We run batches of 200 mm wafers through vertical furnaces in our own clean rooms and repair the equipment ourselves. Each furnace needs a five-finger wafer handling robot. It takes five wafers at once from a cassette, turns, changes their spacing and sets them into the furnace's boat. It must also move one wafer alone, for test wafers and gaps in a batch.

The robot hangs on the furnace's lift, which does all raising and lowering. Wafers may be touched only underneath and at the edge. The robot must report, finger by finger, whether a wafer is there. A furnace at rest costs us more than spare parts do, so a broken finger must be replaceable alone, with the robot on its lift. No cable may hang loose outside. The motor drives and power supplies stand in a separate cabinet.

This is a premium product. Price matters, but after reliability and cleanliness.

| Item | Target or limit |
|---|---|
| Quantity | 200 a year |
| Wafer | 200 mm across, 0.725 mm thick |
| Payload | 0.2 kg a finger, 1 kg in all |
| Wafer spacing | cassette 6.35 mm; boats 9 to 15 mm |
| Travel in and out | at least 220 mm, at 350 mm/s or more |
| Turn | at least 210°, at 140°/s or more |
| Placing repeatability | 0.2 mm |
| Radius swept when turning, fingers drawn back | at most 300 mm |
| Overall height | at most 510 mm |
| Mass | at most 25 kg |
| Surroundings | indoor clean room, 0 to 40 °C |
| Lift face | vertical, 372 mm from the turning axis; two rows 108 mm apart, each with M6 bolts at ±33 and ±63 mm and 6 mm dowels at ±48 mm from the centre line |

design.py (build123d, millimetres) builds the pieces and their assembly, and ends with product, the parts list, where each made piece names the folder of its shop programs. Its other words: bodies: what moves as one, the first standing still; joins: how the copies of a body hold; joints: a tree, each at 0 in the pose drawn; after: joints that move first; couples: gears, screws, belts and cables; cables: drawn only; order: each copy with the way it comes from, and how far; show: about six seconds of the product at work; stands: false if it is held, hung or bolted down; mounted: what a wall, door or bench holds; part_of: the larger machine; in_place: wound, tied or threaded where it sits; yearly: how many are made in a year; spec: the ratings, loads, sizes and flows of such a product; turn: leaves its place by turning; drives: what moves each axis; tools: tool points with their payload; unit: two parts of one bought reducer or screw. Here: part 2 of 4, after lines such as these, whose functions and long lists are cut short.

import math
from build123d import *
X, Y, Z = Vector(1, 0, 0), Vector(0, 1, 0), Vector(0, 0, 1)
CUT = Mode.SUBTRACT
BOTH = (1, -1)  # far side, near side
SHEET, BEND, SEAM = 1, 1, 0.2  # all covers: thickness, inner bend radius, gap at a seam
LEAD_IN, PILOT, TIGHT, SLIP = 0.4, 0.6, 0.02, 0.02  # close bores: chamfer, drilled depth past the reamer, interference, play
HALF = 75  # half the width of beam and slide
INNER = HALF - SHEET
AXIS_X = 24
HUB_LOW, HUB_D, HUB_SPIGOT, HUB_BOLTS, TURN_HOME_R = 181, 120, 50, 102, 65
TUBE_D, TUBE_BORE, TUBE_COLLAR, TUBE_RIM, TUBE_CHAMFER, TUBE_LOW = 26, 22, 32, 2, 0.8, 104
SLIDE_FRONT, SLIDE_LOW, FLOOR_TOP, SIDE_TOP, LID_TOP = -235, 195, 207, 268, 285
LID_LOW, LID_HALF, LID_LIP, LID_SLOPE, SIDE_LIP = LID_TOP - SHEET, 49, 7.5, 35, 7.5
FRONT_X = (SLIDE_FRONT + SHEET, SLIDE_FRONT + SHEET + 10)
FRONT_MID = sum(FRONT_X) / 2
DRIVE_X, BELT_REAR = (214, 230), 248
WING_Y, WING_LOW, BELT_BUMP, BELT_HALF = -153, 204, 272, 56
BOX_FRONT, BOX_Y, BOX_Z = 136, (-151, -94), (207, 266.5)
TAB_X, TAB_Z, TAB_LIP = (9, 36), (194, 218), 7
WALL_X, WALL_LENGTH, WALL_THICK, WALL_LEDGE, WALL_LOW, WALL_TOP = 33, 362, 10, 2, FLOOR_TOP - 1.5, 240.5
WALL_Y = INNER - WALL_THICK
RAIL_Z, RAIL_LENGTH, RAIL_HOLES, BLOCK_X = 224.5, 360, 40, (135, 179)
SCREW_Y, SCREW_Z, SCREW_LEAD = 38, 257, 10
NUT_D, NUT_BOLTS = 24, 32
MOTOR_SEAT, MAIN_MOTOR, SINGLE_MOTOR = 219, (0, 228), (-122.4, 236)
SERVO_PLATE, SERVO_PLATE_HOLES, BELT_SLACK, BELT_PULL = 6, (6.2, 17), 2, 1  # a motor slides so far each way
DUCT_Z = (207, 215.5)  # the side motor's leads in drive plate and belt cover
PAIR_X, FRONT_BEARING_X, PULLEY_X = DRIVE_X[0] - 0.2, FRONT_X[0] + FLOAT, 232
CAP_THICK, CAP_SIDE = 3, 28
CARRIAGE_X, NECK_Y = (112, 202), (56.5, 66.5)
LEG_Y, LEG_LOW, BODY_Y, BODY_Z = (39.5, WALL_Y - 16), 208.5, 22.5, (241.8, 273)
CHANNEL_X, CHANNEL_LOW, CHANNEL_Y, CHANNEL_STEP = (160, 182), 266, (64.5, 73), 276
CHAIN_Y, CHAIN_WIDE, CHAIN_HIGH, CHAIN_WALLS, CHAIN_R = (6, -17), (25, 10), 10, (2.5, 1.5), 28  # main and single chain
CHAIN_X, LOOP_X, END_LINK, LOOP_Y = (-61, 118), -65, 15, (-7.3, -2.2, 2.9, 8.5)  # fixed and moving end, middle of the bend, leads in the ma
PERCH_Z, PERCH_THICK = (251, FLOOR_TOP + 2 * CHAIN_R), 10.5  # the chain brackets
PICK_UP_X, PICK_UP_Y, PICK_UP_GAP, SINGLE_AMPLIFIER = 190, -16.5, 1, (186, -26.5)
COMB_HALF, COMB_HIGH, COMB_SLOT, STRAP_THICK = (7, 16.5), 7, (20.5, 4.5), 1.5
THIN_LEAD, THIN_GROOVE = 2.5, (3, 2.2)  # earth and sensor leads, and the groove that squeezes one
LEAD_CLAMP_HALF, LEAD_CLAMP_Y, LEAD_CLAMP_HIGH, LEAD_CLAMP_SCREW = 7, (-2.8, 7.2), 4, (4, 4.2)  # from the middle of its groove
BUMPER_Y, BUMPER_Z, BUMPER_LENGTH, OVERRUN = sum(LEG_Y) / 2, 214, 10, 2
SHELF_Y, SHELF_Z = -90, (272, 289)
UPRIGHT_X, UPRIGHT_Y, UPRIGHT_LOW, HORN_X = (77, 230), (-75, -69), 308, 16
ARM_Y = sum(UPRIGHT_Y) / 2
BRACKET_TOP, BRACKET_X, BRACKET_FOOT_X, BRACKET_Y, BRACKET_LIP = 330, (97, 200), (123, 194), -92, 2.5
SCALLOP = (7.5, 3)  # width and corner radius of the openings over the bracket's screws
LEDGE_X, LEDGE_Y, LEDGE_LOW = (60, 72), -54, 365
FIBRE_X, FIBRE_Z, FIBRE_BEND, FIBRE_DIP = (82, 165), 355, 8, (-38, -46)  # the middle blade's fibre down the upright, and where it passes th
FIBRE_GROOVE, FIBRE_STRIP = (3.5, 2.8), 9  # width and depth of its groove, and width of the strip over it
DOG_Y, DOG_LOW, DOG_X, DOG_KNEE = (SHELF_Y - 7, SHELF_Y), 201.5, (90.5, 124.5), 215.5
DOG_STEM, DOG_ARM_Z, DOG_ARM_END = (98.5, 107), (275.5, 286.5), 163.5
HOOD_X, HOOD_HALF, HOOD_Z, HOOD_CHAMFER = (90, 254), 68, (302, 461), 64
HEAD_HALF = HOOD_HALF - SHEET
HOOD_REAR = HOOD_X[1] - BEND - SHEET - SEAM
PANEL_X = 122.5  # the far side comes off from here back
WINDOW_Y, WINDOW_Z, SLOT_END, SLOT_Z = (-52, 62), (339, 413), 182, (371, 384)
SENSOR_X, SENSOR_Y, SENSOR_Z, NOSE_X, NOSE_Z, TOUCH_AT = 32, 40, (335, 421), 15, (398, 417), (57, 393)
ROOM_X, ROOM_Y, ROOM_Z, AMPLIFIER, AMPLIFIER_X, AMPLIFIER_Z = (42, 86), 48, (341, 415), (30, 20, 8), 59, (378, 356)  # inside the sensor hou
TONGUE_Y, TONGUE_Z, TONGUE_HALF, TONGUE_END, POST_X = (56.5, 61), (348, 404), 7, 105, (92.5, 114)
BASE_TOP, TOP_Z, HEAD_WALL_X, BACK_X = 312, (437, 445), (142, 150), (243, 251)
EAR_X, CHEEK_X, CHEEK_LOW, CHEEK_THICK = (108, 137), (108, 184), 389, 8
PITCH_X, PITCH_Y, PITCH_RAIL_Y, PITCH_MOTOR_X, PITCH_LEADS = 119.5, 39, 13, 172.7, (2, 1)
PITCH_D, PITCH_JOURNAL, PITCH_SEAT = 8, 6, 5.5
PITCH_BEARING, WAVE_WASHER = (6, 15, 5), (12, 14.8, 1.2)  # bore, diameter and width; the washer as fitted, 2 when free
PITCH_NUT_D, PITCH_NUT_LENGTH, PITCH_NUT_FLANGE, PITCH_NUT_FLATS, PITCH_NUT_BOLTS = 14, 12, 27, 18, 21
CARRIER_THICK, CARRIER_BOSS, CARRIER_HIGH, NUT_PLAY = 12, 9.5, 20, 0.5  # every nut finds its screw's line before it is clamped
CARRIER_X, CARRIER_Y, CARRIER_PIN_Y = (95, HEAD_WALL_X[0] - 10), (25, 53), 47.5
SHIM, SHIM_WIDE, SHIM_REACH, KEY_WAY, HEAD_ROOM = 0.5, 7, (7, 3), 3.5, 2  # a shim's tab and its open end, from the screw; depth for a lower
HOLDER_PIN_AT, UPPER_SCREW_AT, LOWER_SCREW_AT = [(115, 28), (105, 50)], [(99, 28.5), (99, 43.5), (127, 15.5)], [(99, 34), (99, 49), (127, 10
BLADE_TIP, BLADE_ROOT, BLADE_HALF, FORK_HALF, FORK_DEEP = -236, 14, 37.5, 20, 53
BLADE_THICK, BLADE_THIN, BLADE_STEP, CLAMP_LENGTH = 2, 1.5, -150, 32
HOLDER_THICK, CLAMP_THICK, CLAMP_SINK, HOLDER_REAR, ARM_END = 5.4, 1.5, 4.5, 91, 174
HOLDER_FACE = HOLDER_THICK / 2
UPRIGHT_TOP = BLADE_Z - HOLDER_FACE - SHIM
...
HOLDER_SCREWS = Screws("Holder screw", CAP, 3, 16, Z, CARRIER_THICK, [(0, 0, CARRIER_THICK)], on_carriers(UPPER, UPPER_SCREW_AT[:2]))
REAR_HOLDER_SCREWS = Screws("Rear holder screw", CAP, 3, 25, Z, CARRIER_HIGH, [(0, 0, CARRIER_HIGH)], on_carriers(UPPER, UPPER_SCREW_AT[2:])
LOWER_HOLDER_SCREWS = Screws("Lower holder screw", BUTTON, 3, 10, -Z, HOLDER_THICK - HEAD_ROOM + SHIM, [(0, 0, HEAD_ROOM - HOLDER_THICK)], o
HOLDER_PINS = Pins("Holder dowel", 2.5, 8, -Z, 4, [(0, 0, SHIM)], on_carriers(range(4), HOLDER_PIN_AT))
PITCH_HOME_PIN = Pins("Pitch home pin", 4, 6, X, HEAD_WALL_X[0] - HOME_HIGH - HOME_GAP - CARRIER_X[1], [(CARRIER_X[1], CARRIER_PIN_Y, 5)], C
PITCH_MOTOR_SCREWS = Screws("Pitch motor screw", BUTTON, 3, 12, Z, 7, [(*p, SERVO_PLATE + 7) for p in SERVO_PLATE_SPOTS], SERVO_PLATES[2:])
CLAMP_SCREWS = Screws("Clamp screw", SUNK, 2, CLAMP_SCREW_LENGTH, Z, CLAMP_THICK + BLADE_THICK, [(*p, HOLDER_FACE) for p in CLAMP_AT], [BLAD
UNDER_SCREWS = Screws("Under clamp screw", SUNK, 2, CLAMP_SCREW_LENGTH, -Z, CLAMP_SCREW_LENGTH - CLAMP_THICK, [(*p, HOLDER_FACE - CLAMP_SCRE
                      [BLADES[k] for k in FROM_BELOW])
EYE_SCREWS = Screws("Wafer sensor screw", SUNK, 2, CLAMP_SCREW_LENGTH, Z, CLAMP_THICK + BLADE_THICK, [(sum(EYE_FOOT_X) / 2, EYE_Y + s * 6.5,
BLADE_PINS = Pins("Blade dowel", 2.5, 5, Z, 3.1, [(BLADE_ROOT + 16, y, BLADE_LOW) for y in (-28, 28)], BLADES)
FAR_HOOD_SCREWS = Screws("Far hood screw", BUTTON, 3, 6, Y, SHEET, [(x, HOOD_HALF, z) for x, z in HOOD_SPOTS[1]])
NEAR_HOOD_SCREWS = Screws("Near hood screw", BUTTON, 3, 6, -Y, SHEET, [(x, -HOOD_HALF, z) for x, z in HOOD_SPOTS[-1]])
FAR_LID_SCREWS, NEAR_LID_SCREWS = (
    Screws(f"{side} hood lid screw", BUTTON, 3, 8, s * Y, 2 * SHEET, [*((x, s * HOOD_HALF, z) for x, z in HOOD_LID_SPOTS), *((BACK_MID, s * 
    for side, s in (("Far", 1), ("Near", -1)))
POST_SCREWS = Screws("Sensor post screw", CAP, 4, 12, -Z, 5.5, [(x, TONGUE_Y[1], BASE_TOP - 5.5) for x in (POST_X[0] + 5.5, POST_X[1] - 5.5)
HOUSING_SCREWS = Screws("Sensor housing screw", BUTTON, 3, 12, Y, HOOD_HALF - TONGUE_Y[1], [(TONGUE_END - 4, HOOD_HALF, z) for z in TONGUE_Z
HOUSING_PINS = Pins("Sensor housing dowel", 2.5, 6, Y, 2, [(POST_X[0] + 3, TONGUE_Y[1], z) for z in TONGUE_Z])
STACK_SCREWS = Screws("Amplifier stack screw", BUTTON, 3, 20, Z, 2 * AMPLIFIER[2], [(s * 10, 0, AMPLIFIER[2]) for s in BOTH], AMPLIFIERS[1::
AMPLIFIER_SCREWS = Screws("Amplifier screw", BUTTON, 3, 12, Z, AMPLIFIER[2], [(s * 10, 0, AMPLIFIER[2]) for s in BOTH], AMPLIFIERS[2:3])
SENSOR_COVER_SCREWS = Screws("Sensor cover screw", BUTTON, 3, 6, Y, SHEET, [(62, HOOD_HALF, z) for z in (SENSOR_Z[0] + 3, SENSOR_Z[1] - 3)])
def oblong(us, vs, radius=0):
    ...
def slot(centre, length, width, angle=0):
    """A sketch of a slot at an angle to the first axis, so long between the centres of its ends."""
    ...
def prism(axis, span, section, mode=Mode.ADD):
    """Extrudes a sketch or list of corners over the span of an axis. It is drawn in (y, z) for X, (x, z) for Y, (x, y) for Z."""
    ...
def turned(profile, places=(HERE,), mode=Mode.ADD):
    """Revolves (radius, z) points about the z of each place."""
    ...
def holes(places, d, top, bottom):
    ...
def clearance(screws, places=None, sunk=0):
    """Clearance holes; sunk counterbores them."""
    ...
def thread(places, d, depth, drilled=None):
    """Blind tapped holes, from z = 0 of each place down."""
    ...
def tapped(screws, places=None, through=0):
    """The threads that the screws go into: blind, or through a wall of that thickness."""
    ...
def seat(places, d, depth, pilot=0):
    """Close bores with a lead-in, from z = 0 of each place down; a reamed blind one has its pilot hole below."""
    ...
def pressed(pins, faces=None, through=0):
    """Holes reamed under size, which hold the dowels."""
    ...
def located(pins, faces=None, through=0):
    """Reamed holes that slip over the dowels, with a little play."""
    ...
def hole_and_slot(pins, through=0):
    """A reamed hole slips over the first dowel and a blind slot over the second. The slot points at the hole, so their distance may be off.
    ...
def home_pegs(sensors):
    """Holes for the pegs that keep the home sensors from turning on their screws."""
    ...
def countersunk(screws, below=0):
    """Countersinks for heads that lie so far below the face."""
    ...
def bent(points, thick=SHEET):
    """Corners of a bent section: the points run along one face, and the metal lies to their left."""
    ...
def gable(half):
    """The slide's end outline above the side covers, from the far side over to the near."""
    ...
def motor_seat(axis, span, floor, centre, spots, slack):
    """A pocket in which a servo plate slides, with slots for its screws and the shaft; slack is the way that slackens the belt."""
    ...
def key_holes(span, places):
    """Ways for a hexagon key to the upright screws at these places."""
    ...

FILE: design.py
def make_cable_tube():
    """Hangs by its collar between hub and floor, and keeps the leads off the fast input shaft.."""
    r, bore, low = TUBE_D / 2, TUBE_BORE / 2, TUBE_LOW - SLIDE_LOW
    with BuildPart() as tube:
        turned([(bore + TUBE_CHAMFER, low), (r - 0.5, low), (r, low + 0.5), (r, 0), (TUBE_COLLAR / 2, 0), (TUBE_COLLAR / 2, TUBE_RIM), (bore + TUBE_CHAMFER, TUBE_RIM),
                (bore, TUBE_RIM - TUBE_CHAMFER), (bore, low + TUBE_CHAMFER)])
    return tube.part


# ---------------------------------------------------------------- slide


def make_trough_floor():
    with BuildPart() as floor:
        prism(Z, (SLIDE_LOW, FLOOR_TOP), oblong((SLIDE_FRONT, DRIVE_X[0]), (-INNER, INNER)))
        for s in BOTH:  # the rebates' edges set the walls, and so the rails, parallel
            prism(Z, (WALL_LOW, FLOOR_TOP), oblong((WALL_X - WALL_LENGTH / 2 - 12, BELT_REAR), (s * (WALL_Y - WALL_LEDGE), s * 2 * HALF), 10), CUT)
        # pockets; the chains roll on the land between the front ones, and the slide motors' leads lie in the middle ones, under all that moves
        sides = [(xs, (s * 28, s * 58)) for xs in ((-216, -162), (-146, -36), (56, 110)) for s in BOTH]
        for xs, ys in [*sides, ((64, 110), (-13, 13)), ((84, 170), (-23, 23)), ((143, 199), (-58, 58))]:
            prism(Z, (SLIDE_LOW + 4, FLOOR_TOP), oblong(xs, ys, 10), CUT)
        prism(Z, (SLIDE_LOW, FLOOR_TOP - 4), oblong((-216, CHAIN_X[0] - 4), (-24, 24), 10), CUT)
        seat([facing((AXIS_X, 0, SLIDE_LOW), -Z)], HUB_SPIGOT, TUBE_RIM + 0.3)
        turned([(0, SLIDE_LOW), (13, SLIDE_LOW), (13, FLOOR_TOP - 4), (17, FLOOR_TOP), (0, FLOOR_TOP)], [ON_AXIS], CUT)
        clearance(FLOOR_SCREWS, sunk=5.5)
        clearance(WALL_SCREWS, sunk=4.5)
        clearance(FRONT_SCREWS, sunk=4.5)
        located(HUB_PIN)
        pressed(FRONT_PINS, through=FLOOR_TOP - SLIDE_LOW)
        pressed(DRIVE_PINS)
        pressed(SLIDE_STOPS, through=FLOOR_TOP - SLIDE_LOW)
        home_pegs(HOME_SENSORS[1:3])
        tapped(DRIVE_SCREWS, DRIVE_SCREWS.places[::2])
        tapped(SENSOR_SCREWS, SENSOR_SCREWS.places[1:3])
        tapped(COMB_SCREWS, COMB_SCREWS.places[:2] + COMB_SCREWS.places[4:])
        tapped(LINK_SCREWS, LINK_SCREWS.places[:2] + LINK_SCREWS.places[4:6])
        tapped(LEAD_CLAMP_SCREWS, LEAD_CLAMP_SCREWS.places[:8])
        tapped(EARTH_SCREWS, EARTH_SCREWS.places[2:4])
        tapped(TAB_SCREWS)
        for screws in (FAR_SCREWS, NEAR_SCREWS):
            tapped(screws, screws.places[:4])
    return floor.part


def make_trough_wall():
    """Carries a 15 mm rail on a ledge of its inner face."""
    half, high, ledge = WALL_LENGTH / 2, WALL_TOP - WALL_LOW, RAIL_Z - 7.5 - WALL_LOW
    back = WALLS[0].inverse()
    with BuildPart() as wall:
        prism(X, (-half, half), [(-WALL_LEDGE, 0), (WALL_THICK, 0), (WALL_THICK, high), (0, high), (0, ledge), (-WALL_LEDGE, ledge)])
        for k in range(-3, 3):
            prism(Y, (4, WALL_THICK), oblong((k * RAIL_HOLES + 5, (k + 1) * RAIL_HOLES - 5), (4, high - 4), 6.5), CUT)
        tapped(WALL_SCREWS, WALL_SCREWS.own)
        tapped(RAIL_SCREWS, [back * place for place in RAIL_SCREWS.places[:9]], through=WALL_THICK)
        tapped(DRIVE_SCREWS, [wall.inverse() * place for wall, place in zip(WALLS, DRIVE_SCREWS.places[1::2])])
        tapped(FAR_SCREWS, [wall.inverse() * screws.places[-1] for wall, screws in zip(WALLS, (FAR_SCREWS, NEAR_SCREWS))], through=WALL_THICK)
    return wall.part


def make_front_plate():
    """The ball screws' front bearings float in it. It slides off them toward the front, and so off its two dowels, which stand in open slots."""
    with BuildPart() as plate:
        prism(X, FRONT_X, [(-INNER, FLOOR_TOP), (INNER, FLOOR_TOP), *gable(INNER)])
        for half, top in ((63, 242), (23, 278)):
            prism(X, (FRONT_X[1] - 7, FRONT_X[1]), oblong((-half, half), (FLOOR_TOP + 15, top), 7), CUT)
        seat([axis * Pos(0, 0, FRONT_X[1]) for axis in SCREW_AXES], 19, FRONT_X[1] - FRONT_X[0])
        tapped(FRONT_SCREWS)
        for face, play in zip(FRONT_PINS.faces, (SLIP, 1)):  # the slots' ends stop the plate, and the close one centres it
            prism(X, (FRONT_MID - FRONT_PINS.d / 2, FRONT_X[1]), slot((face.position.Y, FLOOR_TOP), 2 * FRONT_PINS.out, FRONT_PINS.d + play, 90), CUT)
        tapped(FRONT_COVER_SCREWS)
        tapped(LID_SCREWS, LID_SCREWS.places[:2])
        for screws in (FAR_SCREWS, NEAR_SCREWS):
            tapped(screws, screws.places[4:5])
    return plate.part


def make_front_cover():
    with BuildPart() as cover:
        prism(X, (SLIDE_FRONT, FRONT_X[0]), [(-INNER + SEAM, FLOOR_TOP + 0.8), (INNER - SEAM, FLOOR_TOP + 0.8), *gable(INNER - SEAM)])
        clearance(FRONT_COVER_SCREWS)
    return cover.part


def make_drive_plate():
    """The slide's rear end: fixed bearings of both screws, and both motors, one on a wing."""
    with BuildPart() as plate:
        prism(X, DRIVE_X, [(WING_Y, WING_LOW, 2), (-HALF, WING_LOW, 7), (-HALF, SLIDE_LOW), (HALF, SLIDE_LOW), *gable(HALF)[:3], (-HALF, SIDE_TOP, 8), (WING_Y, SIDE_TOP, 2)])
        for k, centre in enumerate((MAIN_MOTOR, SINGLE_MOTOR)):
            motor_seat(X, DRIVE_X, MOTOR_SEAT + SERVO_PLATE, centre, [tuple(place.position)[1:] for place in MOTOR_SCREWS.places[4 * k:4 * k + 4]], 1)
        prism(X, (DRIVE_X[0], DRIVE_X[1] - 5), oblong((-20, 20), (253, 279), 6.5), CUT)
        seat([axis * Pos(0, 0, DRIVE_X[0]) * Rot(180, 0, 0) for axis in SCREW_AXES], 22, PAIR_X + 12 - DRIVE_X[0])
        holes(SCREW_AXES, 19, *DRIVE_X)
        holes(SCREW_AXES, 23, DRIVE_X[1] - 2.5, DRIVE_X[1])  # room for the locknut's socket
        # the side motor's leads, with their trunk plugs on: out into the belt cover, and back into the trough
        out, back = (SINGLE_MOTOR[0] - 10, SINGLE_MOTOR[0] + 12), (-38, -23.5)
        prism(X, (DRIVE_X[0], MOTOR_SEAT + SERVO_PLATE), oblong(out, (DUCT_Z[0], SINGLE_MOTOR[1]), 3.5), CUT)
        for ys in (out, back):
            prism(X, DRIVE_X, oblong(ys, DUCT_Z, 3.5), CUT)
        clearance(DRIVE_SCREWS, sunk=4.5)
        clearance(BOX_WALL_SCREWS, sunk=3.5)
        located(DRIVE_PINS, DRIVE_PINS.faces[:1], through=DRIVE_X[1] - DRIVE_X[0])
        prism(X, (DRIVE_X[0], DRIVE_X[0] + DRIVE_PINS.out + 1), slot(tuple(DRIVE_PINS.faces[1].position)[1:], 2, DRIVE_PINS.d + SLIP), CUT)
        tapped(CAP_SCREWS)
        tapped(BELT_COVER_SCREWS)
        tapped(LID_SCREWS, LID_SCREWS.places[2:])
    return plate.part


def make_servo_plate():
    """Goes on a 40 mm servo's flange (pilot 30, circle 46) on the bench, and slides in its seat to set the belt.."""
    side, _, _, pilot = SERVOS[100][:4]
    with BuildPart() as plate:
        prism(Z, (0, SERVO_PLATE), oblong((-side / 2, side / 2), (-side / 2, side / 2), 4))
        seat([facing((0, 0, 0), -Z)], pilot + SLIP, SERVO_PLATE)
        tapped(SERVO_SCREWS, SERVO_SCREWS.own, through=SERVO_PLATE)
        tapped(MOTOR_SCREWS, MOTOR_SCREWS.own, through=SERVO_PLATE)
    return plate.part


def make_bearing_cap():
    """Clamps the outer rings of a bearing pair.."""
    with BuildPart() as cap:
        with BuildSketch():
            RectangleRounded(CAP_SIDE + 2, CAP_SIDE + 2, 4)
            Circle(9.5, mode=CUT)
            with Locations(*[tuple(place.position)[:2] for place in CAP_SCREWS.own]):
                Circle(1.7, mode=CUT)
        extrude(amount=CAP_THICK)
    return cap.part


def make_belt_cover():
    wall, boss = 2.5, 11
    with BuildPart() as cover:
        prism(X, (DRIVE_X[1], BELT_REAR), [(WING_Y, WING_LOW, 2), (BELT_HALF, WING_LOW, 2), (BELT_HALF, BELT_BUMP, 8), (-BELT_HALF + 6, BELT_BUMP, 12),
                                           (-BELT_HALF - 2, SIDE_TOP, 12), (WING_Y, SIDE_TOP, 2)])
        left, right, low, high, top = WING_Y + wall, BELT_HALF - wall, WING_LOW + wall, SIDE_TOP - wall, BELT_BUMP - wall
        room = [(WING_Y + boss, low, 3.5), (BELT_HALF - boss, low, 3.5), (BELT_HALF - boss, WING_LOW + boss, 4), (right, WING_LOW + boss, 3.5), (right, top, 6),
                (boss / 2, top, 3.5), (boss / 2, BELT_BUMP - boss, 4), (-boss / 2, BELT_BUMP - boss, 4), (-boss / 2, top, 3.5), (-BELT_HALF + 6.5, top, 10),
                (-BELT_HALF - 1.5, high, 12), (WING_Y + boss, high, 3.5), (WING_Y + boss, SIDE_TOP - boss, 4), (left, SIDE_TOP - boss, 3.5),
                (left, WING_LOW + boss, 3.5), (WING_Y + boss, WING_LOW + boss, 4)]
        prism(X, (DRIVE_X[1], BELT_REAR - 2), room, CUT)
        prism(X, (DRIVE_X[1], BELT_REAR - 2), oblong((SINGLE_MOTOR[0] + 14, -23), (DUCT_Z[1] + 0.5, DUCT_Z[1] + 0.5 + wall), 1))  # keeps the side motor's leads off its belt
        clearance(BELT_COVER_SCREWS, sunk=3.5)
    return cover.part


def make_motor_box_wall():
    """Closes the side box toward the slide."""
    with BuildPart() as wall:
        prism(Y, (BOX_WALL_Y - 3, BOX_WALL_Y + 3), oblong((BOX_FRONT + SHEET + SEAM, DRIVE_X[0]), (BOX_Z[0] + SHEET, BOX_Z[1] - SHEET)))
        tapped(BOX_WALL_SCREWS, BOX_WALL_SCREWS.places[:2])
        tapped(BOX_TOP_SCREWS)
    return wall.part


def make_motor_box_post():
    """Takes the motor cover's side screw, and reaches over the motor for its corner screw.."""
    outer, inner, low, top = BOX_POST_Y - 3, BOX_POST_Y + 3, SINGLE_MOTOR[1] - 14, BOX_Z[1] - SHEET
    with BuildPart() as post:
        prism(X, (DRIVE_X[0] - 12, DRIVE_X[0]), [(outer, low), (inner, low), (inner, top - 7, 3.5), (inner + 9, top - 7), (inner + 9, top), (outer, top, 2)])
        tapped(BOX_WALL_SCREWS, BOX_WALL_SCREWS.places[2:])
        tapped(BOX_SIDE_SCREW, through=6)
        tapped(BOX_CORNER_SCREW, through=7)
    return post.part


def make_motor_cover():
    """The side box: its outer wall, with top, bottom and front folded in."""
    rear, start = DRIVE_X[0] - SEAM, BEND + SHEET
    with BuildPart() as cover:
        prism(X, (BOX_FRONT + start + 1.5, rear), bent([(BOX_Y[1], BOX_Z[1]), (BOX_Y[0], BOX_Z[1]), (BOX_Y[0], BOX_Z[0]), (BOX_Y[1], BOX_Z[0])]))
        prism(Z, (BOX_Z[0] + start + 1.5, BOX_Z[1] - start - 1.5), bent([(BOX_FRONT, BOX_Y[1]), (BOX_FRONT, BOX_Y[0]), (rear, BOX_Y[0])]))
        free = (BOX_Y[0] + start + 1.5, BOX_Y[1])
        prism(X, (BOX_FRONT, BOX_FRONT + SHEET), oblong(free, (BOX_Z[0] + SHEET + SEAM, BOX_Z[1] - SHEET - SEAM)))
        for z in (BOX_Z[0], BOX_Z[1] - SHEET):
            prism(Z, (z, z + SHEET), oblong((BOX_FRONT, rear), free))
        for screws in (BOX_TOP_SCREWS, BOX_SIDE_SCREW, BOX_CORNER_SCREW):
            clearance(screws)
    return cover.part


def side_cover(side, *screw_sets):
    start, rear = BEND + SHEET, DRIVE_X[0] - SEAM
    section = bent([(HALF, SLIDE_LOW), (HALF, SIDE_TOP), (HALF - SIDE_LIP, SIDE_TOP)])
    with BuildPart() as cover:
        prism(X, (FRONT_X[1] + 0.5, rear), [(side * y, z, r) for y, z, r in section])
        prism(Y, (side * INNER, side * HALF), oblong((SLIDE_FRONT, rear), (SLIDE_LOW, SIDE_TOP - start)))
        for screws in screw_sets:
            clearance(screws)
    return cover.part


def make_far_side_cover():
    return side_cover(1, FAR_SCREWS)


def make_near_side_cover():
    return side_cover(-1, NEAR_SCREWS, TAB_SCREWS)


def make_slide_lid():
    """Its lips hang into the two slots through which the carriages rise."""
    out, down = LID_HALF + LID_LIP * math.cos(math.radians(LID_SLOPE)), LID_TOP - LID_LIP * math.sin(math.radians(LID_SLOPE))
    with BuildPart() as lid:
        prism(X, (FRONT_X[1] + 0.5, DRIVE_X[0] - 0.5), bent([(out, down), (LID_HALF, LID_TOP), (-LID_HALF, LID_TOP), (-out, down)]))
        prism(Z, (LID_LOW, LID_TOP), oblong((SLIDE_FRONT, DRIVE_X[1]), (1.5 - LID_HALF, LID_HALF - 1.5), 1.5))
        clearance(LID_SCREWS)
    return lid.part


def make_angle_tab():
    """The slide's zero mark, on whose lip a teaching jig bears."""
    with BuildPart() as tab:
        prism(X, TAB_X, bent([(-HALF, TAB_Z[0]), (-HALF, TAB_Z[1]), (-HALF - TAB_LIP, TAB_Z[1])]))
        clearance(TAB_SCREWS)
        holes([facing((25, -HALF, 197.5), -Y)], 2.5, SHEET, 0)
    return tab.part


def carriage(side, crown):
    """Leg on the two guide blocks, with a shoulder on their datum edges; body round the ball nut; and a neck that rises through the slot to its crown."""
    k, datum = (1 - side) // 2, RAIL_Z + GUIDES[15][2] / 2
    section = [(LEG_Y[0], LEG_LOW), (LEG_Y[1], LEG_LOW), (LEG_Y[1], datum), (LEG_Y[1] + 3.5, datum), (LEG_Y[1] + 3.5, BODY_Z[0]), (NECK_Y[1], BODY_Z[0]), *crown,
               (NECK_Y[0], BODY_Z[1]), (BODY_Y, BODY_Z[1]), (BODY_Y, BODY_Z[0]), (LEG_Y[0], BODY_Z[0])]
    prism(X, CARRIAGE_X, [(side * y, z) for y, z in section])
    holes([SCREW_AXES[k]], NUT_D + NUT_PLAY, CARRIAGE_X[0], CARRIAGE_X[0] + 40)
    holes([SCREW_AXES[k]], 15, *CARRIAGE_X)
    tapped(NUT_SCREWS, NUT_SCREWS.places[4 * k:4 * k + 4])
    tapped((MAIN_PERCH_SCREWS, SINGLE_PERCH_SCREWS)[k], through=SCREW_Y - BODY_Y)
    thread(BUMPERS[2 * k:2 * k + 2], 4, 7.5)
    clearance(BLOCK_SCREWS, BLOCK_SCREWS.places[8 * k:8 * k + 8])
    pressed(SLIDE_HOME_PINS, SLIDE_HOME_PINS.faces[k:k + 1], through=LEG_Y[1] - LEG_Y[0])


def channel(side, xs, radius):
    """The leads' way under the lid's lip and up the neck, closed toward the side cover.."""
    for floor, end in zip((CHANNEL_LOW, CHANNEL_STEP), CHANNEL_Y):
        prism(Z, (floor, HOOD_Z[0]), oblong(xs, (0, side * end), radius), CUT)

def make_main_carriage():
    under = LID_TOP + 4
    with BuildPart() as body:
        carriage(1, [(NECK_Y[1], SHELF_Z[0]), (80, SHELF_Z[0]), (80, HOOD_Z[0] - 3), (NECK_Y[1], HOOD_Z[0] - 3), (NECK_Y[1], HOOD_Z[0]), (44, HOOD_Z[0]), (44, under), (NECK_Y[0], under)])
        channel(1, CHANNEL_X, 5.5)
        tapped(HEAD_SCREWS)
        pressed(HEAD_PINS)
        tapped(GUARD_SCREWS)
    return body.part


def make_single_carriage():
    lane = (FIBRE_X[1] - 3.6, FIBRE_X[1] + 3.6)
    with BuildPart() as body:
        carriage(-1, [(NECK_Y[1], SHELF_Z[0]), (-SHELF_Y, SHELF_Z[0]), (-SHELF_Y, SHELF_Z[1]), (NECK_Y[0], SHELF_Z[1])])
        channel(-1, lane, 3.5)
        prism(Z, (CHANNEL_LOW, BODY_Z[1]), oblong((lane[0], BELT_REAR), (0, SINGLE_AMPLIFIER[1] - AMPLIFIER[1] / 2 - 1)), CUT)  # the amplifier's seat
        tapped(AMPLIFIER_SCREWS)
        tapped(BRACKET_SCREWS)
        pressed(BRACKET_PINS)
        tapped(DOG_SCREWS)
    return body.part


def make_lead_guard():
    """Covers the main carriage's channel, between the head's leads and the lid's lip.."""
    front, rear = CHANNEL_X
    with BuildPart() as guard:
        prism(X, (front + 0.5, rear - 0.5), bent([(BODY_Y + 1.5, BODY_Z[1]), (52.5, BODY_Z[1]), (58.5, BODY_Z[1] + 6), (58.5, HOOD_Z[0] - 2)]))
        prism(Z, (BODY_Z[1], BODY_Z[1] + SHEET), oblong((front - 8, rear + 8), (BODY_Y + 1.5, 42), 2))
        clearance(GUARD_SCREWS)
    return guard.part


def make_main_chain_bracket():
    """Carries the main chain's end and comb. Its arm holds the buffer by which the head picks up the single carriage.."""
    inner, spine, comb_end = CHAIN_Y[0] - COMB_HALF[1], BODY_Y - PERCH_THICK, COMBS[1].position.X + COMB_HALF[0]
    with BuildPart() as bracket:
        prism(Z, PERCH_Z, [(CHAIN_X[1], BODY_Y), (CHAIN_X[1], inner, 2), (comb_end, inner, 2), (comb_end, spine, 5.5), (PICK_UP_X, spine, 5.5), (PICK_UP_X, PICK_UP_Y - 5),
                           (CARRIAGE_X[1], PICK_UP_Y - 5, 2), (CARRIAGE_X[1], BODY_Y)])
        clearance(MAIN_PERCH_SCREWS, sunk=PERCH_THICK - MAIN_PERCH_SCREWS.grip)
        tapped(COMB_SCREWS, COMB_SCREWS.places[2:4])
        tapped(LINK_SCREWS, LINK_SCREWS.places[2:4])
        thread([PICK_UP], 4, 7.5)
    return bracket.part


def make_single_chain_bracket():
    """Carries the single chain's end and lead clamp."""
    with BuildPart() as bracket:
        prism(Z, PERCH_Z, oblong((CHAIN_X[1], PICK_UP_X - BUMPER_LENGTH - PICK_UP_GAP), (-BODY_Y, PERCH_THICK - BODY_Y)))
        clearance(SINGLE_PERCH_SCREWS, sunk=PERCH_THICK - SINGLE_PERCH_SCREWS.grip)
        tapped(LINK_SCREWS, LINK_SCREWS.places[6:])
        tapped(LEAD_CLAMP_SCREWS, LEAD_CLAMP_SCREWS.places[8:10])
    return bracket.part


def comb(*grooves):
    """A block with grooves, each given by its middle, width and depth; a strap squeezes the leads in them by a tenth."""
    along, across = COMB_HALF
    with BuildPart() as block:
        prism(Z, (0, COMB_HIGH), oblong((-along, along), (-across, across), 2))
        for y, wide, deep in grooves:
            prism(X, (-along, along), oblong((y - wide / 2, y + wide / 2), (COMB_HIGH - deep, COMB_HIGH)), CUT)
        clearance(COMB_SCREWS, COMB_SCREWS.own)
    return block.part


def make_cable_comb():
    """Takes the pull and twist off the slide motors' four leads.."""
    return comb((0, *COMB_SLOT))


def make_chain_comb():
    """Grips the head's three thick leads, and the earth lead in a shallow groove of its own.."""
    return comb((LOOP_Y[1], 0.75 * COMB_SLOT[0], COMB_SLOT[1]), (LOOP_Y[3], *THIN_GROOVE))


def make_lead_clamp():
    """Squeezes one thin lead against the face that it is screwed to.."""
    along, (wide, deep) = (-LEAD_CLAMP_HALF, LEAD_CLAMP_HALF), THIN_GROOVE
    with BuildPart() as clamp:
        prism(Z, (0, LEAD_CLAMP_HIGH), oblong(along, LEAD_CLAMP_Y, 1))
        prism(X, along, oblong((-wide / 2, wide / 2), (0, deep)), CUT)
        clearance(LEAD_CLAMP_SCREWS, LEAD_CLAMP_SCREWS.own)
    return clamp.part


def make_comb_strap():
    along, across = COMB_HALF
    with BuildPart() as strap:
        prism(Z, (COMB_HIGH, COMB_HIGH + STRAP_THICK), oblong((-along, along), (-across, across), 2))
        clearance(COMB_SCREWS, COMB_SCREWS.own)
    return strap.part


# ---------------------------------------------------------------- single blade


def make_angled_bracket():
    """A wedge on the single carriage's shelf; the upright stands on its step."""
    lip = UPRIGHT_Y[0] - BRACKET_LIP
    with BuildPart() as bracket:
        prism(X, BRACKET_X, [(BRACKET_Y, SHELF_Z[1]), (UPRIGHT_Y[1], SHELF_Z[1]), (UPRIGHT_Y[1], UPRIGHT_LOW), (UPRIGHT_Y[0], UPRIGHT_LOW), (UPRIGHT_Y[0], BRACKET_TOP),
                             (lip, BRACKET_TOP), (BRACKET_Y, SHELF_Z[1] + 1)])
        prism(Y, (BRACKET_Y, UPRIGHT_Y[1]), [(BRACKET_FOOT_X[0], SHELF_Z[1]), (BRACKET_FOOT_X[1], SHELF_Z[1]), (BRACKET_X[1], BRACKET_TOP), (BRACKET_X[0], BRACKET_TOP)], Mode.INTERSECT)
        for xs in ((135, 161), (166, BRACKET_X[1] + 10)):
            prism(Y, (BRACKET_Y, lip), oblong(xs, (321.5, BRACKET_TOP + 10), 3.5), CUT)
        x, _, z = UPRIGHT_STOP.faces[0].position  # the groove's end stops the upright's pin
        prism(Y, (UPRIGHT_Y[0] - UPRIGHT_STOP.out - 0.3, UPRIGHT_Y[0]), slot((x - 15.3, z), 30, UPRIGHT_STOP.d + 0.6), CUT)
        wide, deep = FIBRE_GROOVE
        prism(Y, (UPRIGHT_Y[1] - deep, UPRIGHT_Y[1]), oblong((FIBRE_X[1] - wide / 2, FIBRE_X[1] + wide / 2), (SHELF_Z[1], UPRIGHT_LOW)), CUT)
        clearance(BRACKET_SCREWS, sunk=40)
        for x, y, z in (place.position for place in BRACKET_SCREWS.places):
            prism(Y, (BRACKET_Y, y), oblong((x - SCALLOP[0] / 2, x + SCALLOP[0] / 2), (z, BRACKET_TOP), SCALLOP[1]), CUT)
        clearance(UPRIGHT_SCREWS)
        hole_and_slot(BRACKET_PINS)
    return bracket.part


def fibre_band(wide, top):
    """Corners of a band along the middle fibre's way down the upright."""
    (front, rear), half = FIBRE_X, wide / 2
    sides = [[(front + h, top), (front + h, FIBRE_Z + h, FIBRE_BEND - h), (rear + h, FIBRE_Z + h, FIBRE_BEND + h), (rear + h, UPRIGHT_LOW)] for h in (-half, half)]
    return sides[0] + sides[1][::-1]


def make_upright():
    """Stands beside the hood; its horn reaches forward under the middle holder. The middle blade's fibre is threaded down its covered groove."""
    top, (wide, deep) = UPRIGHT_TOP, FIBRE_GROOVE
    with BuildPart() as upright:
        prism(Y, UPRIGHT_Y, [(HORN_X, top), (HORN_X, 359, 2), (50, 355, 20), (62, 344, 2), (UPRIGHT_X[0], 344, 7), (UPRIGHT_X[0], BRACKET_TOP, 2), (BRACKET_X[0], BRACKET_TOP, 7),
                             (BRACKET_X[0] + 16, UPRIGHT_LOW), (UPRIGHT_X[1], UPRIGHT_LOW, 2), (UPRIGHT_X[1], top, 2)])
        prism(Y, (UPRIGHT_Y[0], UPRIGHT_Y[0] + 2), oblong((0, UPRIGHT_X[0]), (BRACKET_TOP, top)), CUT)
        holes([facing((46, UPRIGHT_Y[1], 366), Y)], 3.4, 0, -4)
        tapped(UPRIGHT_SCREWS, through=UPRIGHT_Y[1] - UPRIGHT_Y[0])
        prism(Y, (UPRIGHT_Y[1], LEDGE_Y), oblong(LEDGE_X, (LEDGE_LOW, top)))  # widens the holder's seat for levelling
        prism(Y, (UPRIGHT_Y[1] - deep, UPRIGHT_Y[1]), fibre_band(wide, top), CUT)
        prism(Y, (UPRIGHT_Y[1] - SHEET, UPRIGHT_Y[1]), fibre_band(FIBRE_STRIP + 2 * SEAM, top), CUT)
        tapped(ARM_SCREWS, ARM_SCREWS.places[:3])
        tapped(ARM_SCREWS, ARM_SCREWS.places[3:], through=top - LEDGE_LOW)
        pressed(UPRIGHT_STOP, through=UPRIGHT_Y[1] - UPRIGHT_Y[0])
        pressed(ARM_PINS)
    return upright.part


def make_fibre_strip():
    """Bonded flush into the upright, over the fibre's groove."""
    with BuildPart() as strip:
        prism(Y, (UPRIGHT_Y[1] - SHEET, UPRIGHT_Y[1]), fibre_band(FIBRE_STRIP, UPRIGHT_TOP - 3))
    return strip.part


def make_wedge_dog():
    """Hangs from the single carriage, and carries the striker for the furnace's blade-in interlock."""
    (front, rear), (low, top), neck = DOG_STEM, DOG_ARM_Z, 261.5
    with BuildPart() as dog:
        prism(Y, DOG_Y, [(DOG_X[0], DOG_LOW), (DOG_X[1], DOG_LOW), (DOG_X[1], DOG_KNEE), (rear, neck, 10), (rear, low, 6.5), (DOG_ARM_END, low, 1), (DOG_ARM_END, top, 1), (front, top, 4),
                         (front, neck, 10), (DOG_X[0], DOG_KNEE)])
        clearance(DOG_SCREWS)
        tapped(STRIKER_SCREWS, through=DOG_Y[1] - DOG_Y[0])
    return dog.part


def make_striker():
    with BuildPart() as striker:
        prism(Y, (DOG_Y[0] - SHEET, DOG_Y[0]), oblong(DOG_X, (DOG_LOW, DOG_KNEE), 1))
        clearance(STRIKER_SCREWS)
    return striker.part


# ---------------------------------------------------------------- head


def make_head_base():
    with BuildPart() as base:
        prism(Z, (HOOD_Z[0], BASE_TOP), oblong((HOOD_X[0] + SHEET + 0.5, BACK_X[1] + 1), (-HEAD_HALF, HEAD_HALF), 2))
        for xs, ys in (((96, 138), (-23, 23)), ((155, 189), (-56, 42)), ((194, 239), (-30, 30))):
            prism(Z, (HOOD_Z[0] + 3, BASE_TOP), oblong(xs, ys, 7), CUT)
        prism(Z, (HOOD_Z[0], BASE_TOP), oblong(CHANNEL_X, (56, HALF + 10), 3.5), CUT)
        seat([axis * Pos(0, 0, BASE_TOP) for axis in PITCH_AXES], *PITCH_BEARING[1:])
        holes(PITCH_AXES, 12.5, BASE_TOP, HOOD_Z[0])
        clearance(HEAD_SCREWS)
        clearance(HEAD_WALL_SCREWS, sunk=4.5)
        clearance(POST_SCREWS, sunk=4.5)
        key_holes((BASE_TOP, HOOD_Z[0]), PITCH_NUT_SCREWS.places[2:6])
        tapped(EARTH_SCREWS, EARTH_SCREWS.places[4:], through=BASE_TOP - HOOD_Z[0])
        hole_and_slot(HEAD_PINS, through=BASE_TOP - HOOD_Z[0])
        hole_and_slot(HEAD_WALL_PINS)
        tapped(BOARD_SCREWS, BOARD_SCREWS.places[4:])
        tapped(FAR_HOOD_SCREWS, FAR_HOOD_SCREWS.places[1:])
        tapped(NEAR_HOOD_SCREWS, NEAR_HOOD_SCREWS.places[:1])
    return base.part


def make_head_wall():
    """Carries the two 9 mm rails.."""
    with BuildPart() as wall:
        prism(X, HEAD_WALL_X, oblong((-53, 53), (BASE_TOP, TOP_Z[0])))
        prism(X, HEAD_WALL_X, oblong((-45, -23), (BASE_TOP + 16, TOP_Z[0] - 16), 7), CUT)
        prism(X, HEAD_WALL_X, oblong((23, 40), (BASE_TOP + 16, TOP_Z[0] - 16), 7), CUT)
        tapped(PITCH_RAIL_SCREWS, through=8)
        tapped(SENSOR_SCREWS, SENSOR_SCREWS.places[3:], through=8)
        home_pegs(HOME_SENSORS[3:])
        tapped(HEAD_WALL_SCREWS, HEAD_WALL_SCREWS.places[:3])
        tapped(TOP_SCREWS)
        pressed(HEAD_WALL_PINS)
        pressed(TOP_PINS)
    return wall.part


def make_head_top():
    """Slips over the pitch screws' upper bearings, which two wave washers press down, and holds the pitch motor.."""
    half = HEAD_HALF - SHEET
    with BuildPart() as top:
        prism(Z, TOP_Z, [(EAR_X[0], -half, 2), (CHEEK_X[1], -half, 2), (197, -26), (197, 26), (160, 51), (EAR_X[1], 51, 7), (EAR_X[1], half, 2), (EAR_X[0], half, 2)])
        seat([axis * Pos(0, 0, TOP_Z[0]) * Rot(180, 0, 0) for axis in PITCH_AXES], PITCH_BEARING[1] + SLIP, PITCH_BEARING[2] + WAVE_WASHER[2])
        holes(PITCH_AXES, 12.5, *TOP_Z)
        motor_seat(Z, TOP_Z, PITCH_MOTOR_AT.position.Z + SERVO_PLATE, (PITCH_MOTOR_X, 0), [tuple(place.position)[:2] for place in PITCH_MOTOR_SCREWS.places], -1)
        key_holes(TOP_Z, PITCH_NUT_SCREWS.places[:2] + PITCH_NUT_SCREWS.places[6:] + REAR_HOLDER_SCREWS.places + LOWER_HOLDER_SCREWS.places[2::3])
        holes(HEAD_SCREWS.places[:1], 8.5, TOP_Z[1] - BASE_TOP, 0)  # the driver's way to a head screw
        clearance(TOP_SCREWS, sunk=4.5)
        clearance(CHEEK_SCREWS)
        located(TOP_PINS, TOP_PINS.faces[:1], through=TOP_Z[1] - TOP_Z[0])
        prism(Z, TOP_Z, slot(tuple(TOP_PINS.faces[1].position)[:2], 2, TOP_PINS.d + SLIP, 90), CUT)
        for screws in (FAR_LID_SCREWS, NEAR_LID_SCREWS):
            tapped(screws, screws.places[:2])
    return top.part


def make_head_cheek():
    """Hangs from the top plate, and holds the hood above its slot.."""
    with BuildPart() as cheek:
        prism(Y, (-HEAD_HALF, CHEEK_THICK - HEAD_HALF), [(CHEEK_X[0], CHEEK_LOW, 2), (CHEEK_X[1], CHEEK_LOW, 2), (CHEEK_X[1], TOP_Z[0]), (139, TOP_Z[0]), (CHEEK_X[0], 403, 2)])
        tapped(CHEEK_SCREWS)
        tapped(NEAR_HOOD_SCREWS, NEAR_HOOD_SCREWS.places[1:], through=CHEEK_THICK)
    return cheek.part


def make_head_back():
    """A U-shaped frame for the rear screws of hood and lid.."""
    top, post = 374, HEAD_HALF - 11
    with BuildPart() as back:
        prism(X, BACK_X, [(-HEAD_HALF, BASE_TOP), (HEAD_HALF, BASE_TOP), (HEAD_HALF, top, 2), (post, top, 2), (post, BASE_TOP + 13, 10), (-post, BASE_TOP + 13, 10), (-post, top, 2), (-HEAD_HALF, top, 2)])
        tapped(HEAD_WALL_SCREWS, HEAD_WALL_SCREWS.places[3:])
        for screws in (FAR_LID_SCREWS, NEAR_LID_SCREWS):
            tapped(screws, screws.places[2:])
    return back.part


def hood_slope():
    prism(Y, (-HOOD_HALF, HOOD_HALF), [(HOOD_X[1] - HOOD_CHAMFER, HOOD_Z[1]), (HOOD_X[1], HOOD_Z[1] - HOOD_CHAMFER), (HOOD_X[1], HOOD_Z[1])], CUT)


def make_hood():
    """Front and both sides: a window for the holders, and a slot through which the middle one leaves."""
    with BuildPart() as hood:
        prism(Z, HOOD_Z, bent([(PANEL_X, HOOD_HALF), (HOOD_X[0], HOOD_HALF), (HOOD_X[0], -HOOD_HALF), (HOOD_REAR, -HOOD_HALF)]))
        hood_slope()
        prism(X, (HOOD_X[0], HOOD_X[0] + SHEET), oblong(WINDOW_Y, WINDOW_Z, 3), CUT)
        prism(Y, (-HOOD_HALF, WINDOW_Y[0]), oblong((HOOD_X[0] - 10, SLOT_END), SLOT_Z, 3), CUT)
        prism(Y, (-HOOD_HALF, -HEAD_HALF), oblong((172, 173.4), (389, 436), 0.6), CUT)
        for screws in (FAR_HOOD_SCREWS, NEAR_HOOD_SCREWS, FAR_LID_SCREWS, NEAR_LID_SCREWS, HOUSING_SCREWS):
            clearance(screws)
    return hood.part


def make_hood_panel():
    """Comes off, after the lid, for the pitch screws, their rails and the junction board's plugs."""
    with BuildPart() as panel:
        prism(Y, (HEAD_HALF, HOOD_HALF), oblong((PANEL_X + SEAM, HOOD_REAR), HOOD_Z))
        hood_slope()
        clearance(FAR_HOOD_SCREWS)
        clearance(FAR_LID_SCREWS)
    return panel.part


def make_hood_lid():
    """Top, slope and back; two tabs go inside the hood, two flanges round its rear edges."""
    half, outer, front = HEAD_HALF - SEAM, HOOD_HALF + SHEET, HOOD_X[0] + SHEET + SEAM
    start = HEAD_HALF - BEND - SHEET
    with BuildPart() as lid:
        prism(Y, (-half, half), bent([(HOOD_X[1], HOOD_Z[0]), (HOOD_X[1], HOOD_Z[1] - HOOD_CHAMFER), (HOOD_X[1] - HOOD_CHAMFER, HOOD_Z[1]), (front, HOOD_Z[1])]))
        for s in BOTH:
            prism(Z, (HOOD_Z[1] - SHEET, HOOD_Z[1]), oblong((EAR_X[0] - 1.5, EAR_X[1] + 1.5), (s * (start - 1), s * HOOD_HALF)), CUT)  # reliefs
            prism(Z, (HOOD_Z[1] - SHEET, HOOD_Z[1]), [(front, s * (half - 1.2)), (front + 1.2, s * half), (front, s * half)], CUT)
        prism(X, EAR_X, bent([(HEAD_HALF, TOP_Z[0]), (HEAD_HALF, HOOD_Z[1]), (-HEAD_HALF, HOOD_Z[1]), (-HEAD_HALF, TOP_Z[0])]))
        prism(Z, (HOOD_Z[0], 390), bent([(242, -outer), (HOOD_X[1], -outer), (HOOD_X[1], outer), (242, outer)]))
        clearance(FAR_LID_SCREWS)
        clearance(NEAR_LID_SCREWS)
    return lid.part


def make_sensor_post():
    """Holds the sensor housing on the head's frame.."""
    with BuildPart() as post:
        prism(Y, (TONGUE_Y[1], HEAD_HALF), oblong(POST_X, (BASE_TOP, TONGUE_Z[1] + TONGUE_HALF)))
        prism(Y, (TONGUE_Y[1] - 6, TONGUE_Y[1]), oblong(POST_X, (BASE_TOP, BASE_TOP + 18)))
        tapped(POST_SCREWS)
        tapped(FAR_HOOD_SCREWS, FAR_HOOD_SCREWS.places[:1])
        clearance(HOUSING_SCREWS)
        located(HOUSING_PINS, through=HEAD_HALF - TONGUE_Y[1])
    return post.part


def make_sensor_housing():
    """Holds the touch sensor under its nose, and four amplifiers with the loops of their fibres. Two tongues reach through the hood's window to the post."""
    rear, tongue = HOOD_X[0] - SEAM, TONGUE_Y[1] - TONGUE_Y[0]
    with BuildPart() as housing:
        prism(Y, (SENSOR_Y, HEAD_HALF), oblong((SENSOR_X, rear), SENSOR_Z))
        prism(Y, (48, HEAD_HALF), oblong((NOSE_X, SENSOR_X), NOSE_Z))
        for z in TONGUE_Z:
            prism(Y, TONGUE_Y, oblong((rear, TONGUE_END), (z - TONGUE_HALF, z + TONGUE_HALF)))
        prism(Y, (ROOM_Y, HEAD_HALF), oblong(ROOM_X, ROOM_Z, 5.5), CUT)
        prism(Y, (SENSOR_Y, ROOM_Y), oblong((ROOM_X[1] - 11.5, ROOM_X[1]), ROOM_Z, 5.5), CUT)  # the fibres' way in
        prism(Y, (54, HEAD_HALF), oblong((ROOM_X[1], rear), (358, 394)), CUT)  # the leads are laid in here with their plugs on
        holes([TOUCH], 5, 0, SENSOR_X - ROOM_X[0])
        tapped(STACK_SCREWS)
        tapped(HOUSING_SCREWS, through=tongue)
        pressed(HOUSING_PINS, through=tongue)
        tapped(SENSOR_COVER_SCREWS)
    return housing.part


def make_sensor_cover():
    with BuildPart() as cover:
        prism(Y, (HEAD_HALF, HOOD_HALF), oblong((SENSOR_X, HOOD_X[0] - SEAM), SENSOR_Z, 1))
        clearance(SENSOR_COVER_SCREWS)
    return cover.part


def carrier(k):
    """Joins a guide block, a ball nut and a blade holder."""
    hand, (front, rear), (inner, outer), gap = CARRIER_HANDS[k], CARRIER_X, CARRIER_Y, PITCH_D / 2 + 0.25

    def own(places, among=range(len(CARRIERS))):
        n, j = len(places) // len(among), among.index(k)
        return [CARRIERS[k].inverse() * place for place in places[n * j:n * j + n]]

    with BuildPart() as body:
        prism(Z, (SHIM, CARRIER_THICK), [(x, hand * y, r) for x, y, r in ((front, inner, 2), (rear, inner, 0), (rear, outer, 2), (front, outer, 2))])
        prism(Z, (SHIM, CARRIER_HIGH), oblong((rear - CARRIER_BOSS, rear), (hand * 1.5, hand * inner)))
        prism(Z, (SHIM, CARRIER_HIGH), oblong((rear, rear + 2.5), (hand * (PITCH_RAIL_Y + GUIDES[9][2] / 2), hand * inner)))
        holes(own(PITCH_NUTS), PITCH_NUT_D + NUT_PLAY, 0, -CARRIER_THICK)
        prism(Z, (SHIM, CARRIER_THICK), oblong((PITCH_X - gap, PITCH_X + gap), (hand * PITCH_Y, hand * outer)), CUT)
        tapped(PITCH_NUT_SCREWS, own(PITCH_NUT_SCREWS.places))
        clearance(CARRIER_SCREWS, own(CARRIER_SCREWS.places))
        if k in UPPER:
            for screws in (HOLDER_SCREWS, REAR_HOLDER_SCREWS):
                clearance(screws, own(screws.places, UPPER))
            key_holes((SHIM, CARRIER_HIGH), [Pos(x, hand * y, 0) for x, y in LOWER_SCREW_AT])
        else:
            tapped(LOWER_HOLDER_SCREWS, own(LOWER_HOLDER_SCREWS.places, LOWER))
        pressed(HOLDER_PINS, own(HOLDER_PINS.faces))
        if k == 0:
            pressed(PITCH_HOME_PIN, PITCH_HOME_PIN.own)
            for xs, ys in PITCH_LUGS:  # one each side of the nut, they meet the head top before the guide block does
                prism(Z, (CARRIER_THICK, PITCH_LUG_TOP), oblong(xs, ys, 2))
    return body.part


def make_right_carrier():
    return carrier(0)


def make_left_carrier():
    return carrier(3)


def make_lower_right_carrier():
    return carrier(1)


def make_lower_left_carrier():
    return carrier(2)


# ---------------------------------------------------------------- blades


def holder(k, tail):
    """A plate with a step for the k-th blade's root and its clamp plate; z = 0 is its middle. The wafer sensor stays on it when the blade comes off."""
    floor, way = HOLDER_FACE + BLADE_LOW, EYE_WIDE / 2 + EYE_PLAY
    prism(Z, (-HOLDER_FACE, HOLDER_FACE), tail)
    prism(Z, (BLADE_LOW, HOLDER_FACE), oblong((0, CLAMP_END + 0.3), (-HALF, HALF)), CUT)
    prism(Z, (BLADE_LOW, HOLDER_FACE), oblong(EYE_ROOM_X, (-EYE_ROOM_HALF, EYE_ROOM_HALF), 4), CUT)
    prism(Z, (BLADE_LOW, HOLDER_FACE), oblong((CLAMP_END, EYE_FOOT_X[0]), (EYE_Y - way, EYE_Y + way)), CUT)
    tapped(EYE_SCREWS, EYE_SCREWS.own, through=floor)
    if k in FROM_ABOVE:
        tapped(CLAMP_SCREWS, CLAMP_SCREWS.own, through=floor)
    else:
        countersunk(UNDER_SCREWS, HOLDER_THICK - CLAMP_SCREW_LENGTH)
    pressed(BLADE_PINS, BLADE_PINS.own, through=floor)

def pair_holder(k, side):
    """Its tail lies to one side, so that the other pair's carriers and shims pass it, and reaches round the pitch screw to the rear shim."""
    ear, end, tip, beside, inner, up = CARRIER_X[0] - 1, CARRIER_X[0] + 14, CARRIER_X[1] - 1, PITCH_Y - 7.5, 6, 1 if CARRIED.index(k) in UPPER else -1
    tail = [(BLADE_ROOT, -BLADE_HALF), (HOLDER_REAR, -BLADE_HALF, 2), (HOLDER_REAR, inner, 7), (tip, inner, 2), (tip, 19.5, 2), (PITCH_X, beside, 2), (end, beside, 3.5), (end, CARRIER_Y[1], 2),
            (ear, CARRIER_Y[1], 2), (ear, BLADE_HALF, 3.5), (BLADE_ROOT, BLADE_HALF)]
    upper, lower = ([Pos(x, side * y, HOLDER_FACE) for x, y in spots] for spots in (UPPER_SCREW_AT, LOWER_SCREW_AT))
    with BuildPart() as plate:
        holder(k, [(x, side * y, *r) for x, y, *r in tail])
        if up > 0:
            holes(upper, HOLDER_SCREWS.d, 0, -HOLDER_THICK)
            key_holes((-HOLDER_FACE, HOLDER_FACE), lower)
        else:
            clearance(LOWER_HOLDER_SCREWS, [spot * Pos(0, 0, -HEAD_ROOM) for spot in lower], sunk=HEAD_ROOM)
        seat([facing((x, side * y, up * HOLDER_FACE), up * Z) for x, y in HOLDER_PIN_AT], HOLDER_PINS.d + SLIP, HOLDER_THICK)
        holes([facing((EYE_OUT, BLADE_HALF, EYE_Z), Y)], FIBRE_BUSH[1], 0, EYE_ROOM_HALF - BLADE_HALF)  # the fibre's way out
    return plate.part


def make_outer_holder():
    return pair_holder(0, 1)


def make_inner_holder():
    return pair_holder(1, -1)


def make_lower_inner_holder():
    return pair_holder(3, -1)


def make_lower_outer_holder():
    return pair_holder(4, 1)


def make_middle_holder():
    """Reaches from the upright through the hood's slot to the middle blade. A hole and a slot take its dowels, and it lies on four shims."""
    rear, inner, level, wide = HOOD_X[0] - 2, -60, BLADES[2].inverse(), FIBRE_GROOVE[0]
    (hole, long), lane = (tuple(face.position)[:2] for face in ARM_PINS.faces), (FIBRE_X[0] - wide / 2, FIBRE_X[0] + wide / 2)
    with BuildPart() as plate:
        holder(2, [(BLADE_ROOT, BLADE_HALF), (BLADE_ROOT, -BLADE_HALF), (HORN_X, UPRIGHT_Y[0], 2), (ARM_END, UPRIGHT_Y[0], 2), (ARM_END, inner, 2), (rear, inner, 7), (rear, BLADE_HALF, 2)])
        # the fibre passes from a groove on top into one underneath, once it is clear of the other blades
        prism(Z, (BLADE_LOW, HOLDER_FACE), oblong(lane, (FIBRE_DIP[1], 0), 1.5), CUT)
        prism(Z, (-HOLDER_FACE, BLADE_LOW + 0.3), oblong(lane, (ARM_Y - 0.5, FIBRE_DIP[0]), 1.5), CUT)
        clearance(ARM_SCREWS, [level * place for place in ARM_SCREWS.places])
        seat([facing((*hole, -HOLDER_FACE), -Z)], ARM_PINS.d + SLIP, HOLDER_THICK)
        prism(Z, (-HOLDER_FACE, HOLDER_FACE), slot(long, 2, ARM_PINS.d + SLIP), CUT)
    return plate.part


def clamp_plate():
    prism(Z, (BLADE_FACE, HOLDER_FACE), oblong((BLADE_ROOT, CLAMP_END), (-BLADE_HALF, BLADE_HALF), 1))
    holes(BLADE_PINS.own, 3, HOLDER_THICK, 0)


def make_clamp_plate():
    with BuildPart() as plate:
        clamp_plate()
        countersunk(CLAMP_SCREWS)
    return plate.part


def make_tapped_clamp_plate():
    """For a blade whose screws come from below.."""
    with BuildPart() as plate:
        clamp_plate()
        tapped(UNDER_SCREWS, UNDER_SCREWS.own, through=CLAMP_THICK)
    return plate.part


def make_fibre_cover():
    """Lies on the wafer sensor's foot, flush with the holder, and shuts the fibre in.."""
    front, rear, half = EYE_ROOM_X[0] + SEAM, EYE_ROOM_X[1] - SEAM, EYE_ROOM_HALF - SEAM
    with BuildPart() as cover:
        prism(Z, (BLADE_FACE, HOLDER_FACE), oblong((front, rear), (-half, half), 4))
        prism(Z, (BLADE_FACE, HOLDER_FACE), oblong((CLAMP_END + 2 * SEAM, front), (EYE_Y - EYE_WIDE / 2, EYE_Y + EYE_WIDE / 2)))
        countersunk(EYE_SCREWS)
    return cover.part


def button(wall, high, run):
    """Its head slopes in by run above its wall; its stem is heat-staked into the countersink under the blade. PPSU stands for PEEK"""
    r, stem = PAD_D / 2, PAD_STEM / 2
    with BuildPart() as stud:
        turned([(0, -BLADE_THIN), (stem + PAD_RIVET, -BLADE_THIN), (stem, PAD_RIVET - BLADE_THIN), (stem, 0), (r, 0), (r, wall), (r - run, high), (0, high)])
    return stud.part


def make_wafer_pad():
    return button(*PAD_HEAD)


def make_wafer_stop():
    """A wafer that is set down up to 1.6 mm off lands flat on the pads; up to 2 mm off, it slides down the steep cone. The stop stays under its holder's top face."""
    return button(*WAFER_STOP_HEAD)


def make_junction_board():
    """Gathers eight sensor leads into one.."""
    with BuildPart() as board:
        with BuildSketch():
            RectangleRounded(*BOARD, BOARD_RADIUS)
            with Locations(*BOARD_SPOTS):
                Circle(1.6, mode=CUT)
        extrude(amount=BOARD_THICK)
    return board.part


# ---------------------------------------------------------------- bought parts


def make_screw(screws):
    d, length = screws.d, screws.length
    head, key = METRIC[d][4:]
    tip = [(0, -length), (0.38 * d, -length), (d / 2, 0.12 * d - length)]
    crown = {CAP: [(d / 2, 0), (head / 2, 0), (head / 2, 0.9 * d), (head / 2 - 0.08 * d, d), (0, d)],
             BUTTON: [(d / 2, 0), (0.95 * d, 0), (0.95 * d, 0.08 * d), (0.86 * d, 0.22 * d), (0.65 * d, 0.42 * d), (0.39 * d, 0.55 * d), (0, 0.55 * d)],
             SUNK: [(d / 2, -0.62 * d), (1.12 * d, 0), (0, 0)], GRUB: [(d / 2, 0), (0, 0)]}[screws.kind]
    with BuildPart() as screw:
        turned(tip + crown)
        with BuildSketch(Plane.XY.offset(crown[-1][1])):
            RegularPolygon((key if screws.kind == CAP else d / 2 if screws.kind == GRUB else 0.63 * d) / 2, 6, major_radius=False)
        extrude(amount=-0.45 * d, mode=CUT)
    return screw.part


def make_dowel(pins):
    r, c = pins.d / 2, pins.d / 10
    with BuildPart() as dowel:
        turned([(0, 0), (r - c, 0), (r, c), (r, pins.length - c), (r - c, pins.length), (0, pins.length)])
    return dowel.part


def fitted(fasteners):
    """The copies of a set of screws or dowels."""
    piece = make_screw(fasteners) if isinstance(fasteners, Screws) else make_dowel(fasteners)
    return [place * piece for place in fasteners.places]


def make_round(profile):
    with BuildPart() as piece:
        turned(profile)
    return piece.part


def make_sleeve(bore, d, length):
    return make_round(oblong((bore / 2, d / 2), (0, length)))


def raceway(r, width):
    return [(r, width / 2 - 0.5), (r - 0.5, width / 2), (r, width / 2 + 0.5)]


def make_inner_ring(bore, d, width):
    r = (bore + 0.32 * (d - bore)) / 2
    return make_round([(bore / 2, 0), (r, 0), *raceway(r, width), (r, width), (bore / 2, width)])


def make_outer_ring(bore, d, width):
    seal, land = (bore + 0.32 * (d - bore)) / 2 + 0.05, (d - 0.3 * (d - bore)) / 2
    return make_round([(land, 0), (d / 2, 0), (d / 2, width), (land, width), (land, width - 0.3), (seal, width - 0.3), *raceway(seal, width)[::-1], (seal, 0.3), (land, 0.3)])


def make_blade():
    """A forked plate of ground alumina, stepped thinner underneath toward its tip."""
    crotch = BLADE_TIP + FORK_DEEP
    half = [(CLAMP_END, BLADE_HALF, 1), (BLADE_TIP, BLADE_HALF, 7), (BLADE_TIP, FORK_HALF, 3), (crotch, FORK_HALF, 4)]
    with BuildPart() as blade:
        prism(Z, (BLADE_LOW, BLADE_FACE), half + [(x, -y, r) for x, y, r in half[::-1]])
        prism(Z, (BLADE_LOW, BLADE_FACE - BLADE_THIN), oblong((BLADE_TIP, BLADE_STEP), (-BLADE_HALF, BLADE_HALF)), CUT)
        # the wafer sensor's arm lies free in a groove underneath, and looks up through a hole
        prism(Z, (BLADE_LOW, BLADE_LOW + EYE_THICK + EYE_PLAY / 2), slot(((EYE_X + CLAMP_END) / 2, EYE_Y), CLAMP_END - EYE_X, EYE_WIDE + 2 * EYE_PLAY), CUT)
        holes([Pos(EYE_X, EYE_Y, 0)], 3, BLADE_FACE, BLADE_LOW)
        clearance(CLAMP_SCREWS, CLAMP_SCREWS.own)
        located(BLADE_PINS, BLADE_PINS.own[:1], through=BLADE_THICK)
        x, y, _ = BLADE_PINS.own[1].position  # a slot, so that the dowels never strain the ceramic
        prism(Z, (BLADE_LOW, BLADE_FACE), slot((x, y), 1, BLADE_PINS.d + SLIP, 90), CUT)
        r, stem, floor = PAD_D / 2, PAD_STEM / 2, BLADE_FACE - BLADE_THIN
        turned([(0, BLADE_LOW), (r, BLADE_LOW), (r, floor), (stem + PAD_RIVET, floor), (stem, floor + PAD_RIVET), (stem, BLADE_FACE), (0, BLADE_FACE)],
               [Pos(*spot) for spot in PAD_AT + WAFER_STOP_AT], CUT)
    return blade.part
